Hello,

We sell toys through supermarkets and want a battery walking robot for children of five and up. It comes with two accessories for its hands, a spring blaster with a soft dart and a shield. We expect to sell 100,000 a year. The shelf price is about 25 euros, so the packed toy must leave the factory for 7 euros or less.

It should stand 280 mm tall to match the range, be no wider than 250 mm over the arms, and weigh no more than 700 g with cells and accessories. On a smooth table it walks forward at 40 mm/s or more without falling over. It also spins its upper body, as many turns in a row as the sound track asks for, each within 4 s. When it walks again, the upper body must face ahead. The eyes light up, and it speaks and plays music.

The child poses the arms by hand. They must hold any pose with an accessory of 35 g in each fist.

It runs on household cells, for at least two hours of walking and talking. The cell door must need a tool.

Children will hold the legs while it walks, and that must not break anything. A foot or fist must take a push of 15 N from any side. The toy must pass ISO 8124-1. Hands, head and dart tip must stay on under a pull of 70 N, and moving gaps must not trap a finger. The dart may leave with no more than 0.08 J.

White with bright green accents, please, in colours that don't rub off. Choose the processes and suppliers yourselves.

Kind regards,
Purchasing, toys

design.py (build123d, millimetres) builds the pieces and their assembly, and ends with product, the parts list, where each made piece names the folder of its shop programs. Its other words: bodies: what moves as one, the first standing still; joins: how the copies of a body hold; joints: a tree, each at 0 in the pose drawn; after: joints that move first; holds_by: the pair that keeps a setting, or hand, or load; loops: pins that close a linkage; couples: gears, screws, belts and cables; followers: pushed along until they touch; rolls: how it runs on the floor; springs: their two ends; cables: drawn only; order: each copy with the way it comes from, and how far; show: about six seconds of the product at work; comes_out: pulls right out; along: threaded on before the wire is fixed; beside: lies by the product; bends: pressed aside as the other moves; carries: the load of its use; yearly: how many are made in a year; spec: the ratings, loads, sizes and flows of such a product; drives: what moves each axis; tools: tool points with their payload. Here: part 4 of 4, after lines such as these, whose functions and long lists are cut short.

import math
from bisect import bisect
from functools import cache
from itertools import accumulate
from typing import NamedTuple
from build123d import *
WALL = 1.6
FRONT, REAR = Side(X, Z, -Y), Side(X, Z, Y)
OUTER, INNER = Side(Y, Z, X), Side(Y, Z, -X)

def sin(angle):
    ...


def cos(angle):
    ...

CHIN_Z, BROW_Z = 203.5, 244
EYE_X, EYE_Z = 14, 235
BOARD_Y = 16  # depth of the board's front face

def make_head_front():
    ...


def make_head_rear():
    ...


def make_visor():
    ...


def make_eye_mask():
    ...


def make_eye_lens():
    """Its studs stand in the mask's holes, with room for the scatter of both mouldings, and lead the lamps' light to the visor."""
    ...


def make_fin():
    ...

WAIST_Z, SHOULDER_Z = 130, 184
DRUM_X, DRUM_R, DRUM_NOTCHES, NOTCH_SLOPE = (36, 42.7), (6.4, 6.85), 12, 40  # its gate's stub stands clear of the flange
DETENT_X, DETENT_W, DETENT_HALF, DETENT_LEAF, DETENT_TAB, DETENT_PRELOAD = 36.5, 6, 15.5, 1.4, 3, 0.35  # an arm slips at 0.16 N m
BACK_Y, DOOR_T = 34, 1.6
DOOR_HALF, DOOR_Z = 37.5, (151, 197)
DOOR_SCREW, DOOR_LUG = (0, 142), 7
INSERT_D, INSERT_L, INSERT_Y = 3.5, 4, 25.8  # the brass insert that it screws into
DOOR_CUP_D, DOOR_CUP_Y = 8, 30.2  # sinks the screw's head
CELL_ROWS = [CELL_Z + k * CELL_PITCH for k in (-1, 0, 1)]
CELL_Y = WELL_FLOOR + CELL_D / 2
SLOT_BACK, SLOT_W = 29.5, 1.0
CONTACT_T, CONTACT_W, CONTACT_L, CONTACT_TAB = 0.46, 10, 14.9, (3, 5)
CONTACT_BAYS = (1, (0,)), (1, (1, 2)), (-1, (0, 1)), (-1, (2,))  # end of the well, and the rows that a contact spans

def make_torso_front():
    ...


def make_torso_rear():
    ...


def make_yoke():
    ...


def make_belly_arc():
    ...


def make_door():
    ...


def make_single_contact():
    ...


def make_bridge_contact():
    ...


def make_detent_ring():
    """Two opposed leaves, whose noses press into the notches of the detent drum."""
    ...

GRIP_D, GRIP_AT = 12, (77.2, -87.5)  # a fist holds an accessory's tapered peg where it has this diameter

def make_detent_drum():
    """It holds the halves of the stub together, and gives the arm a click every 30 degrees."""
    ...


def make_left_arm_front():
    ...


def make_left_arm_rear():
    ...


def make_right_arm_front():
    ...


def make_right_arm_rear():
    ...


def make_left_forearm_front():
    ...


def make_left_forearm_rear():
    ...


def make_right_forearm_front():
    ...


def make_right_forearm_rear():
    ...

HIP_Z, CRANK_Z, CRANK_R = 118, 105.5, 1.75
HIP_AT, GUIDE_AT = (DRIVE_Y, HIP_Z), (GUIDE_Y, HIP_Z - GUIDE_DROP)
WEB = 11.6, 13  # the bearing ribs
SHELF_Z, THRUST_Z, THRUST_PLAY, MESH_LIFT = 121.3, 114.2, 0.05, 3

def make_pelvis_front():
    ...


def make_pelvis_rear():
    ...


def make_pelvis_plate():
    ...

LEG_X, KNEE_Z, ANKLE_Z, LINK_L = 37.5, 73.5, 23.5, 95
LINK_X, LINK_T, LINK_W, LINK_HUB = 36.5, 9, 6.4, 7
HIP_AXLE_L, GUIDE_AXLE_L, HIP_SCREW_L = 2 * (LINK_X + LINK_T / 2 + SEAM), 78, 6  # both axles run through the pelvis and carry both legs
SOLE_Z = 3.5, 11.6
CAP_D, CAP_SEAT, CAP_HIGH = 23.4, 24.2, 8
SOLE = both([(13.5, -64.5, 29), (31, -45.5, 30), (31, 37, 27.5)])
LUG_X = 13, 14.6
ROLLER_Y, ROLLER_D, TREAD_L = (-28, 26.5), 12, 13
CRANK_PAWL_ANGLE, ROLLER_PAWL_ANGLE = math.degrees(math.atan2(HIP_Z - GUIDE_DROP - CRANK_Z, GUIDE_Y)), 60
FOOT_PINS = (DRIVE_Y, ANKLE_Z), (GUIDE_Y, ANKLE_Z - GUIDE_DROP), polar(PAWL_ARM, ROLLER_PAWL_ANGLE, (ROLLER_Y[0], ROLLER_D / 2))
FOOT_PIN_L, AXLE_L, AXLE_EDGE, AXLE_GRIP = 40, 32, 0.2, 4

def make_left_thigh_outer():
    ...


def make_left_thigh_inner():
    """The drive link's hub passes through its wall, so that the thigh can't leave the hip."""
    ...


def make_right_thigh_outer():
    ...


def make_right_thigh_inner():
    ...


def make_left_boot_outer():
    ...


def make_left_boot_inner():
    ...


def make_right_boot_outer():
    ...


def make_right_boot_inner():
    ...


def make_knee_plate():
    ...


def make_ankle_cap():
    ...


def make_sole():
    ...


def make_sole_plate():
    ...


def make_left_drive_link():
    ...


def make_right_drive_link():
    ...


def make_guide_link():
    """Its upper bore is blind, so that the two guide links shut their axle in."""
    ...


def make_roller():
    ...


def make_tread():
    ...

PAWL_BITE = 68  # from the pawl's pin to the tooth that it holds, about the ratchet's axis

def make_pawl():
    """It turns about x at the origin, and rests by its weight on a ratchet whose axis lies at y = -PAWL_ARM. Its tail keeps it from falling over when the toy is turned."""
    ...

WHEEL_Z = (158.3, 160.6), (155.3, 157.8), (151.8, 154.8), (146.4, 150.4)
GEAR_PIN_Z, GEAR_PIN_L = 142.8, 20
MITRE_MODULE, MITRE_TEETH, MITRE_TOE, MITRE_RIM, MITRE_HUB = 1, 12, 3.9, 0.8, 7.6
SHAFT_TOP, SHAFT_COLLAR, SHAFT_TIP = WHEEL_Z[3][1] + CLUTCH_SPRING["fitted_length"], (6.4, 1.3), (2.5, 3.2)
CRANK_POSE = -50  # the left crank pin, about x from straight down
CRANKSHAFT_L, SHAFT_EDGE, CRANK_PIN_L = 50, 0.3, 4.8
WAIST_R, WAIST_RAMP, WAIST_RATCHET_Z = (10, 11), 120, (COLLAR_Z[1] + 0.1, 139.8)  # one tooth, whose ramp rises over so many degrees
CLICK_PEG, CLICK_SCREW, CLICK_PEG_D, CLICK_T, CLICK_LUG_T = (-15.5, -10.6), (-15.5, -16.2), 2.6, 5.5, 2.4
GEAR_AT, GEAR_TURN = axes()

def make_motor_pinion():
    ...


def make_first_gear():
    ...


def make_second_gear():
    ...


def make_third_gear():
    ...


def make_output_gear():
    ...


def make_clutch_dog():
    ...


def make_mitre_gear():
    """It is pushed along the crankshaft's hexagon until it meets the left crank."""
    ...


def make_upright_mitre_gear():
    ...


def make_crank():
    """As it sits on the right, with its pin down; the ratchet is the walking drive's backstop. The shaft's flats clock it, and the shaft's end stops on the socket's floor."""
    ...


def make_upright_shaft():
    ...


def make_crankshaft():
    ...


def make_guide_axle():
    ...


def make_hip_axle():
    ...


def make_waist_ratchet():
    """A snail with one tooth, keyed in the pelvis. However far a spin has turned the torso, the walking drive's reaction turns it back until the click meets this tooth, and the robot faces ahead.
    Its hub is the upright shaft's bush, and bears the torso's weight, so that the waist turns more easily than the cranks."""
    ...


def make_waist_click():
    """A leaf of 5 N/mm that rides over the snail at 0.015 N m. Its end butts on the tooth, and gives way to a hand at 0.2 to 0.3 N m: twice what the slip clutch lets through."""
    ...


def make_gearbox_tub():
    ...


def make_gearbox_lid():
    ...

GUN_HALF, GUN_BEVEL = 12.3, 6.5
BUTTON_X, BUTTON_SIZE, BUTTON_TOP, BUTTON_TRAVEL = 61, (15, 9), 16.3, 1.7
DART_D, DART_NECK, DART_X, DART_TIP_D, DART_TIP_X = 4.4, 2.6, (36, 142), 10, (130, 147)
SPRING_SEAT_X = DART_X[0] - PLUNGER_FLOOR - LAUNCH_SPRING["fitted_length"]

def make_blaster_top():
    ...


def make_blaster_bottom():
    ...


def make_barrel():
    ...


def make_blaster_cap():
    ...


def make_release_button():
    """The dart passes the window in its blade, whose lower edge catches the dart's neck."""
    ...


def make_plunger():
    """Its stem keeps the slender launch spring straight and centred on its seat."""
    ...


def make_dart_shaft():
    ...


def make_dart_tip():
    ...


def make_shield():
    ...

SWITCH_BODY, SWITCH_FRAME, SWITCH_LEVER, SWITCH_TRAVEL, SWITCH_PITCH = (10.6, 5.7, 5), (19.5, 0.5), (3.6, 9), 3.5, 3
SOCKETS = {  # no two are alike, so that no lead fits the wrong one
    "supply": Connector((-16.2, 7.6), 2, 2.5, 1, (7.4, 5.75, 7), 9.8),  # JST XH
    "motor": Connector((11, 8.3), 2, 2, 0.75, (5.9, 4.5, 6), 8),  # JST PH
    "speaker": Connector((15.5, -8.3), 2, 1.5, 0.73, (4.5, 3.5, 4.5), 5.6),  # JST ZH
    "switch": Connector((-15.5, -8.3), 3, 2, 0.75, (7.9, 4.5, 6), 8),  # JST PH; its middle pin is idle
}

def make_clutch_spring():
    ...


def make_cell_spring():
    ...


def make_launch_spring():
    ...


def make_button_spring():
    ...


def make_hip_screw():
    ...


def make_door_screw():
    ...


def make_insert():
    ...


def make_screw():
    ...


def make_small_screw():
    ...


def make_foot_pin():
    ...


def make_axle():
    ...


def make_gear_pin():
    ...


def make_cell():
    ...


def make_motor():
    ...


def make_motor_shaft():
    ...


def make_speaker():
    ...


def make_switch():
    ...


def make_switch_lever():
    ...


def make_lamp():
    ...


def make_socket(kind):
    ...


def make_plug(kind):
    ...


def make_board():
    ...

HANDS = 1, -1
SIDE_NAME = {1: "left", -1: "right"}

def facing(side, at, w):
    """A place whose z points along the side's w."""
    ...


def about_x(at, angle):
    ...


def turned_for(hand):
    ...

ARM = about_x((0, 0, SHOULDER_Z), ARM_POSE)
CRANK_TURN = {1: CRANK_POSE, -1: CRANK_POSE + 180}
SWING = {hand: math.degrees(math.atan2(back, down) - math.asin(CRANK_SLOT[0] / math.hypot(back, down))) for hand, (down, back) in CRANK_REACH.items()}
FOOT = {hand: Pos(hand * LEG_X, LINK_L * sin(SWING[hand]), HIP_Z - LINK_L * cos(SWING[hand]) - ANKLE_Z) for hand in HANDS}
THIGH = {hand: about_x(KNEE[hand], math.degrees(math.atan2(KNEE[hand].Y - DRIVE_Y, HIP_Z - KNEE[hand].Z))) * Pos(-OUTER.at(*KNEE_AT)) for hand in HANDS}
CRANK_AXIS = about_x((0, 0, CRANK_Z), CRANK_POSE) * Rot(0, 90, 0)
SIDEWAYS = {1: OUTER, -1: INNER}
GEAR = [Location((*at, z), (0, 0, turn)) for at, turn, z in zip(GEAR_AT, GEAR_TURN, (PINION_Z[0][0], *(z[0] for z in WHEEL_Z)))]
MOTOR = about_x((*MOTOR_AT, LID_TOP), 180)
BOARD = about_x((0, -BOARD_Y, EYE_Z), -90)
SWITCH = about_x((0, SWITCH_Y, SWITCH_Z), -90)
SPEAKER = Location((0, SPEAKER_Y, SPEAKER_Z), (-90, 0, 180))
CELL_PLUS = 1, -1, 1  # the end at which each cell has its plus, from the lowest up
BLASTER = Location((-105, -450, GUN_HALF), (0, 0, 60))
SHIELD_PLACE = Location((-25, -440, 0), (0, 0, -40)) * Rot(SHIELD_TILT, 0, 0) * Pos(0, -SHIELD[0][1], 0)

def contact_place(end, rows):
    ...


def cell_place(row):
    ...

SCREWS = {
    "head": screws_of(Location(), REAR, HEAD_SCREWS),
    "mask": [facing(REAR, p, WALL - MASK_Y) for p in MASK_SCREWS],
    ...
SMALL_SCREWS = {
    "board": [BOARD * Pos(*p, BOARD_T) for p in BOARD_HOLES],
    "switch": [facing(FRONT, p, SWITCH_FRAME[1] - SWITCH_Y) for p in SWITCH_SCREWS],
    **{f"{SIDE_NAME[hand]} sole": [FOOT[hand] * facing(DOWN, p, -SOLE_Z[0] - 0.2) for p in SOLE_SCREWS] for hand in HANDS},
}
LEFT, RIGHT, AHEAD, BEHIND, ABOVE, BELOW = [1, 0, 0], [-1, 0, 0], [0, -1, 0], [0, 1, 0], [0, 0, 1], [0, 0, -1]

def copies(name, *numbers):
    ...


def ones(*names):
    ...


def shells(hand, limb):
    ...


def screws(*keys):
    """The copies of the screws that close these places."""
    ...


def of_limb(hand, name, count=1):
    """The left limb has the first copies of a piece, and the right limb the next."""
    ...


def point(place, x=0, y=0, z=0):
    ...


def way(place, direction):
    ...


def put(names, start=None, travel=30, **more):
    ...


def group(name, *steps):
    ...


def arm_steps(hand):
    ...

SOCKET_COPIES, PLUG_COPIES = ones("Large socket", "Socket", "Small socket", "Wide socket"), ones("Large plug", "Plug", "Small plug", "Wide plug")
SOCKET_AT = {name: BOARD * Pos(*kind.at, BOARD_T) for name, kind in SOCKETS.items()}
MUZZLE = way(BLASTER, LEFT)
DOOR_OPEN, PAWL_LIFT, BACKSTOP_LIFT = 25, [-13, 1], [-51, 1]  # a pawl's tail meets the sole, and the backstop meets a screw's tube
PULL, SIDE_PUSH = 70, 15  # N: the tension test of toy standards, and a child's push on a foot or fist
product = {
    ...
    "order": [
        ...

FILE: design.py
        group("back", put("Torso rear-1"), put("Door insert-1", AHEAD), *(put(name, BEHIND) for name in ("Single contact-1", "@contact 1", "@contact 2", "@contact 3")), put(ones("Switch", "Switch lever"), AHEAD, 40), put(screws("switch"), AHEAD, 40)),
        *map(arm_steps, HANDS),
        group("chest", put("Torso front-1"), put(ones("Yoke", "Belly arc"), AHEAD, 15)),
        group("board", put("Board-1"), put(copies("Eye lamp", 1, 2), AHEAD, 10), put(SOCKET_COPIES, BEHIND, 10)),
        group("face", put("Head front-1"), *(put(name, BEHIND, 45) for name in ("Visor-1", "Eye mask-1", "Eye lens-1", screws("mask"), "@board", screws("board"), PLUG_COPIES, copies("Fin", 1, 2)))),
        group("nape", put("Head rear-1"), put("Speaker-1", AHEAD, 35)),
        group("dart", put("Dart shaft-1"), put("Dart tip-1", MUZZLE, 15)),
        group("plunger", put("Plunger-1"), put("Launch spring-1", way(BLASTER, RIGHT), 20)),
        group(
            "blaster",
            put("Blaster bottom-1"),
            *(put(name, ABOVE) for name in ("Button spring-1", "Release button-1", "@plunger", "Barrel-1", "Blaster top-1")),
            put("Blaster cap-1", way(BLASTER, RIGHT)),
            put(screws("blaster"), ABOVE),
            put("@dart", MUZZLE, 100, aside={"Release button-1": [0, 0, -BUTTON_TRAVEL]}),
        ),
        group("cranks", put("Crankshaft-1"), put("Mitre gear-1", LEFT), put("Crank-1", LEFT, 20), put("Crank-2", RIGHT, 20)),
        # The rear of the pelvis lies on its back as the nest; it is closed and screwed before the legs are pushed on.
        put("Pelvis rear-1"),
        put("@cranks", AHEAD, 50),
        put("Pawl-3", path=[[0, 0, 4.5], [0, -40, 0]]),
        put("Guide axle-1", RIGHT, 70),
        put("@gearbox", path=[[0, 0, MESH_LIFT], [0, -50, 0]]),
        put("Pelvis front-1", AHEAD, 50),
        put(screws("pelvis"), BEHIND),
        put("Pelvis plate-1", AHEAD, 10),
        put("Hip axle-1", LEFT, 70),
        *(put(name, [hand, 0, 0], 20) for hand in HANDS for name in (f"@{SIDE_NAME[hand]} leg", of_limb(hand, "Hip screw"))),
        put("@back", BEHIND, 50),
        *(put(f"@{SIDE_NAME[hand]} arm", AHEAD, 40) for hand in HANDS),
        put("@chest", AHEAD, 50),
        put(screws("torso"), BEHIND, 45),
        put("@face", AHEAD, 50),
        put("@nape", BEHIND, 50),
        put(screws("head"), BEHIND, 45),
        put(copies("Cell", 1, 2, 3), BEHIND),
        put("Battery door-1", [0, sin(DOOR_OPEN), -cos(DOOR_OPEN)], 10, turn={"at": [0, BACK_Y, DOOR_Z[1]], "axis": LEFT, "angle": DOOR_OPEN}),
        put("Door screw-1", BEHIND, 15),
        put("@blaster", ABOVE),
        put("Shield-1", ABOVE),
    ],
    "show": [
        {"light": True, "seconds": 0.4},
        {"move": {"left shoulder": -30, "right shoulder": -60}, "seconds": 0.8},
        {"move": {"stride": 720, "waist": 0, "roll": 100}, "seconds": 2.1, "steady": True},
        {"move": {"waist": -360, "stride": 720}, "seconds": 3},
        {"move": {"left shoulder": 0, "right shoulder": 0}, "seconds": 0.7},
    ],
    "carries": [{"on": shells(hand, "forearm"), "newtons": 0.35} for hand in HANDS],
    "spec": {
        "volts": 4.5,
        "size": [None, None, 280],
        "loads": [
            {"on": "Left forearm front-1", "newtons": PULL, "way": way(ARM, BELOW), "at": point(ARM, GRIP_AT[0], 0, GRIP_AT[1])},
            {"on": "Left forearm rear-1", "newtons": SIDE_PUSH, "way": LEFT, "at": point(ARM, GRIP_AT[0], 0, GRIP_AT[1])},
            {"on": "Head front-1", "newtons": PULL, "way": ABOVE, "at": [0, 0, BROW_Z]},
            *({"on": "Sole-1", "newtons": SIDE_PUSH, "way": push, "at": point(FOOT[1], z=ANKLE_Z)} for push in (BEHIND, LEFT)),
            {"on": "Sole-1", "newtons": SIDE_PUSH, "way": BELOW, "at": point(FOOT[1], 0, SOLE[0][1] + 1, SOLE_Z[1])},
            {"on": "Dart tip-1", "newtons": PULL, "way": MUZZLE, "at": point(BLASTER, DART_X[1])},
        ],
        "grams": 520,
    },
}


if __name__ == "__main__":
    assembly = Compound(children=[
        Location() * make_pelvis_front(),  # Pelvis front-1
        Location() * make_pelvis_rear(),  # Pelvis rear-1
        Location() * make_pelvis_plate(),  # Pelvis plate-1
        Pos(0, 0, WAIST_RATCHET_Z[0]) * make_waist_ratchet(),  # Waist ratchet-1
        CRANK_AXIS * Pos(0, 0, -CRANKSHAFT_L / 2) * make_crankshaft(),  # Crankshaft-1
        *[about_x((0, 0, CRANK_Z), CRANK_TURN[hand]) * turned_for(-hand) * make_crank() for hand in HANDS],  # Crank
        CRANK_AXIS * make_mitre_gear(),  # Mitre gear-1
        Location((0, 0, CRANK_Z), (0, 0, 180 / MITRE_TEETH - CRANK_POSE)) * make_upright_mitre_gear(),  # Upright mitre gear-1
        facing(OUTER, HIP_AT, -HIP_AXLE_L / 2) * make_hip_axle(),  # Hip axle-1
        facing(OUTER, GUIDE_AT, -GUIDE_AXLE_L / 2) * make_guide_axle(),  # Guide axle-1
        *[facing(SIDEWAYS[hand], HIP_AT, HIP_AXLE_L / 2) * make_hip_screw() for hand in HANDS],  # Hip screw
        about_x((LINK_X, *HIP_AT), SWING[1]) * make_left_drive_link(),  # Left drive link-1
        about_x((-LINK_X, *HIP_AT), SWING[-1]) * make_right_drive_link(),  # Right drive link-1
        *[about_x((hand * LINK_X, *GUIDE_AT), SWING[hand]) * turned_for(hand) * make_guide_link() for hand in HANDS],  # Guide link
        THIGH[1] * make_left_thigh_outer(),  # Left thigh outer-1
        THIGH[1] * make_left_thigh_inner(),  # Left thigh inner-1
        THIGH[-1] * make_right_thigh_outer(),  # Right thigh outer-1
        THIGH[-1] * make_right_thigh_inner(),  # Right thigh inner-1
        FOOT[1] * make_left_boot_outer(),  # Left boot outer-1
        FOOT[1] * make_left_boot_inner(),  # Left boot inner-1
        FOOT[-1] * make_right_boot_outer(),  # Right boot outer-1
        FOOT[-1] * make_right_boot_inner(),  # Right boot inner-1
        *[FOOT[hand] * make_knee_plate() for hand in HANDS],  # Knee plate
        *[FOOT[hand] * facing(side, (0, ANKLE_Z), CAP_SEAT) * make_ankle_cap() for hand in HANDS for side in (OUTER, INNER)],  # Ankle cap
        *[FOOT[hand] * make_sole() for hand in HANDS],  # Sole
        *[FOOT[hand] * make_sole_plate() for hand in HANDS],  # Sole plate
        *[FOOT[hand] * facing(OUTER, p, -FOOT_PIN_L / 2) * make_foot_pin() for hand in HANDS for p in FOOT_PINS],  # Foot pin
        *[FOOT[hand] * facing(OUTER, (y, ROLLER_D / 2), -AXLE_L / 2) * make_axle() for hand in HANDS for y in ROLLER_Y],  # Axle
        *[FOOT[hand] * about_x((0, y, ROLLER_D / 2), ROLLER_PAWL_ANGLE + PAWL_BITE) * make_roller() for hand in HANDS for y in ROLLER_Y],  # Roller
        *[FOOT[hand] * Pos(0, y, ROLLER_D / 2) * make_tread() for hand in HANDS for y in ROLLER_Y],  # Tread
        *[FOOT[hand] * about_x((LUG_X[0] - 0.3, *FOOT_PINS[2]), ROLLER_PAWL_ANGLE) * make_pawl() for hand in HANDS],  # Pawl
        about_x((-WEB[1] - 0.3, *GUIDE_AT), CRANK_PAWL_ANGLE) * make_pawl(),  # Pawl-3
        Location() * make_gearbox_tub(),  # Gearbox tub-1
        Location() * make_gearbox_lid(),  # Gearbox lid-1
        MOTOR * make_motor(),  # Motor-1
        MOTOR * make_motor_shaft(),  # Motor shaft-1
        GEAR[0] * make_motor_pinion(),  # Motor pinion-1
        GEAR[1] * make_first_gear(),  # First gear-1
        GEAR[2] * make_second_gear(),  # Second gear-1
        GEAR[3] * make_third_gear(),  # Third gear-1
        GEAR[4] * make_output_gear(),  # Output gear-1
        GEAR[4] * make_clutch_dog(),  # Clutch dog-1
        Pos(0, 0, WHEEL_Z[3][1]) * make_clutch_spring(),  # Clutch spring-1
        Pos(0, 0, SHAFT_TOP) * make_upright_shaft(),  # Upright shaft-1
        *[Pos(*at, GEAR_PIN_Z) * make_gear_pin() for at in GEAR_AT[1:4]],  # Gear pin
        Pos(0, 0, WAIST_RATCHET_Z[1] - CLICK_T) * make_waist_click(),  # Waist click-1
        Location() * make_torso_front(),  # Torso front-1
        Location() * make_torso_rear(),  # Torso rear-1
        Location() * make_yoke(),  # Yoke-1
        Location() * make_belly_arc(),  # Belly arc-1
        Location() * make_door(),  # Battery door-1
        facing(REAR, DOOR_SCREW, DOOR_CUP_Y + WALL) * make_door_screw(),  # Door screw-1
        facing(REAR, DOOR_SCREW, INSERT_Y) * make_insert(),  # Door insert-1
        *[contact_place(*bay) * make_single_contact() for bay in CONTACT_BAYS if len(bay[1]) == 1],  # Single contact
        *[contact_place(*bay) * make_bridge_contact() for bay in CONTACT_BAYS if len(bay[1]) == 2],  # Bridge contact
        *[facing(SIDEWAYS[end], (CELL_Y, z), CONTACT_T - SLOT_BACK) * make_cell_spring() for end, z in zip(CELL_PLUS, CELL_ROWS)],  # Cell spring
        *[cell_place(row) * make_cell() for row in range(3)],  # Cell
        SWITCH * make_switch(),  # Switch-1
        SWITCH * Pos(SWITCH_TRAVEL / 2, 0, 0) * make_switch_lever(),  # Switch lever-1
        *[Pos(hand * (DETENT_X + DETENT_W / 2), 0, SHOULDER_Z) * make_detent_ring() for hand in HANDS],  # Detent ring

        *[ARM * turned_for(hand) * Pos(sum(DRUM_X) / 2, 0, 0) * make_detent_drum() for hand in HANDS],  # Detent drum
        ARM * make_left_arm_front(),  # Left arm front-1
        ARM * make_left_arm_rear(),  # Left arm rear-1
        ARM * make_right_arm_front(),  # Right arm front-1
        ARM * make_right_arm_rear(),  # Right arm rear-1
        ARM * make_left_forearm_front(),  # Left forearm front-1
        ARM * make_left_forearm_rear(),  # Left forearm rear-1
        ARM * make_right_forearm_front(),  # Right forearm front-1
        ARM * make_right_forearm_rear(),  # Right forearm rear-1
        Location() * make_head_front(),  # Head front-1
        Location() * make_head_rear(),  # Head rear-1
        Location() * make_visor(),  # Visor-1
        Location() * make_eye_mask(),  # Eye mask-1
        Location() * make_eye_lens(),  # Eye lens-1
        *[turned_for(hand) * make_fin() for hand in HANDS],  # Fin
        BOARD * make_board(),  # Board-1
        *[facing(FRONT, (hand * EYE_X, EYE_Z), BOARD_Y) * make_lamp() for hand in HANDS],  # Eye lamp
        SOCKET_AT["supply"] * make_socket(SOCKETS["supply"]),  # Large socket-1
        SOCKET_AT["supply"] * make_plug(SOCKETS["supply"]),  # Large plug-1
        SOCKET_AT["motor"] * make_socket(SOCKETS["motor"]),  # Socket-1
        SOCKET_AT["motor"] * make_plug(SOCKETS["motor"]),  # Plug-1
        SOCKET_AT["speaker"] * make_socket(SOCKETS["speaker"]),  # Small socket-1
        SOCKET_AT["speaker"] * make_plug(SOCKETS["speaker"]),  # Small plug-1
        SOCKET_AT["switch"] * make_socket(SOCKETS["switch"]),  # Wide socket-1
        SOCKET_AT["switch"] * make_plug(SOCKETS["switch"]),  # Wide plug-1
        SPEAKER * make_speaker(),  # Speaker-1
        BLASTER * make_blaster_top(),  # Blaster top-1
        BLASTER * make_blaster_bottom(),  # Blaster bottom-1
        BLASTER * make_barrel(),  # Barrel-1
        BLASTER * make_blaster_cap(),  # Blaster cap-1
        BLASTER * make_release_button(),  # Release button-1
        BLASTER * Pos(BUTTON_X, 0, WALL - GUN_HALF) * make_button_spring(),  # Button spring-1
        BLASTER * facing(OUTER, (0, 0), SPRING_SEAT_X) * make_launch_spring(),  # Launch spring-1
        BLASTER * Pos(DART_X[0], 0, 0) * make_plunger(),  # Plunger-1
        BLASTER * make_dart_shaft(),  # Dart shaft-1
        BLASTER * make_dart_tip(),  # Dart tip-1
        SHIELD_PLACE * make_shield(),  # Shield-1
        *[place * make_screw() for places in SCREWS.values() for place in places],  # Screw
        *[place * make_small_screw() for places in SMALL_SCREWS.values() for place in places],  # Small screw
    ])
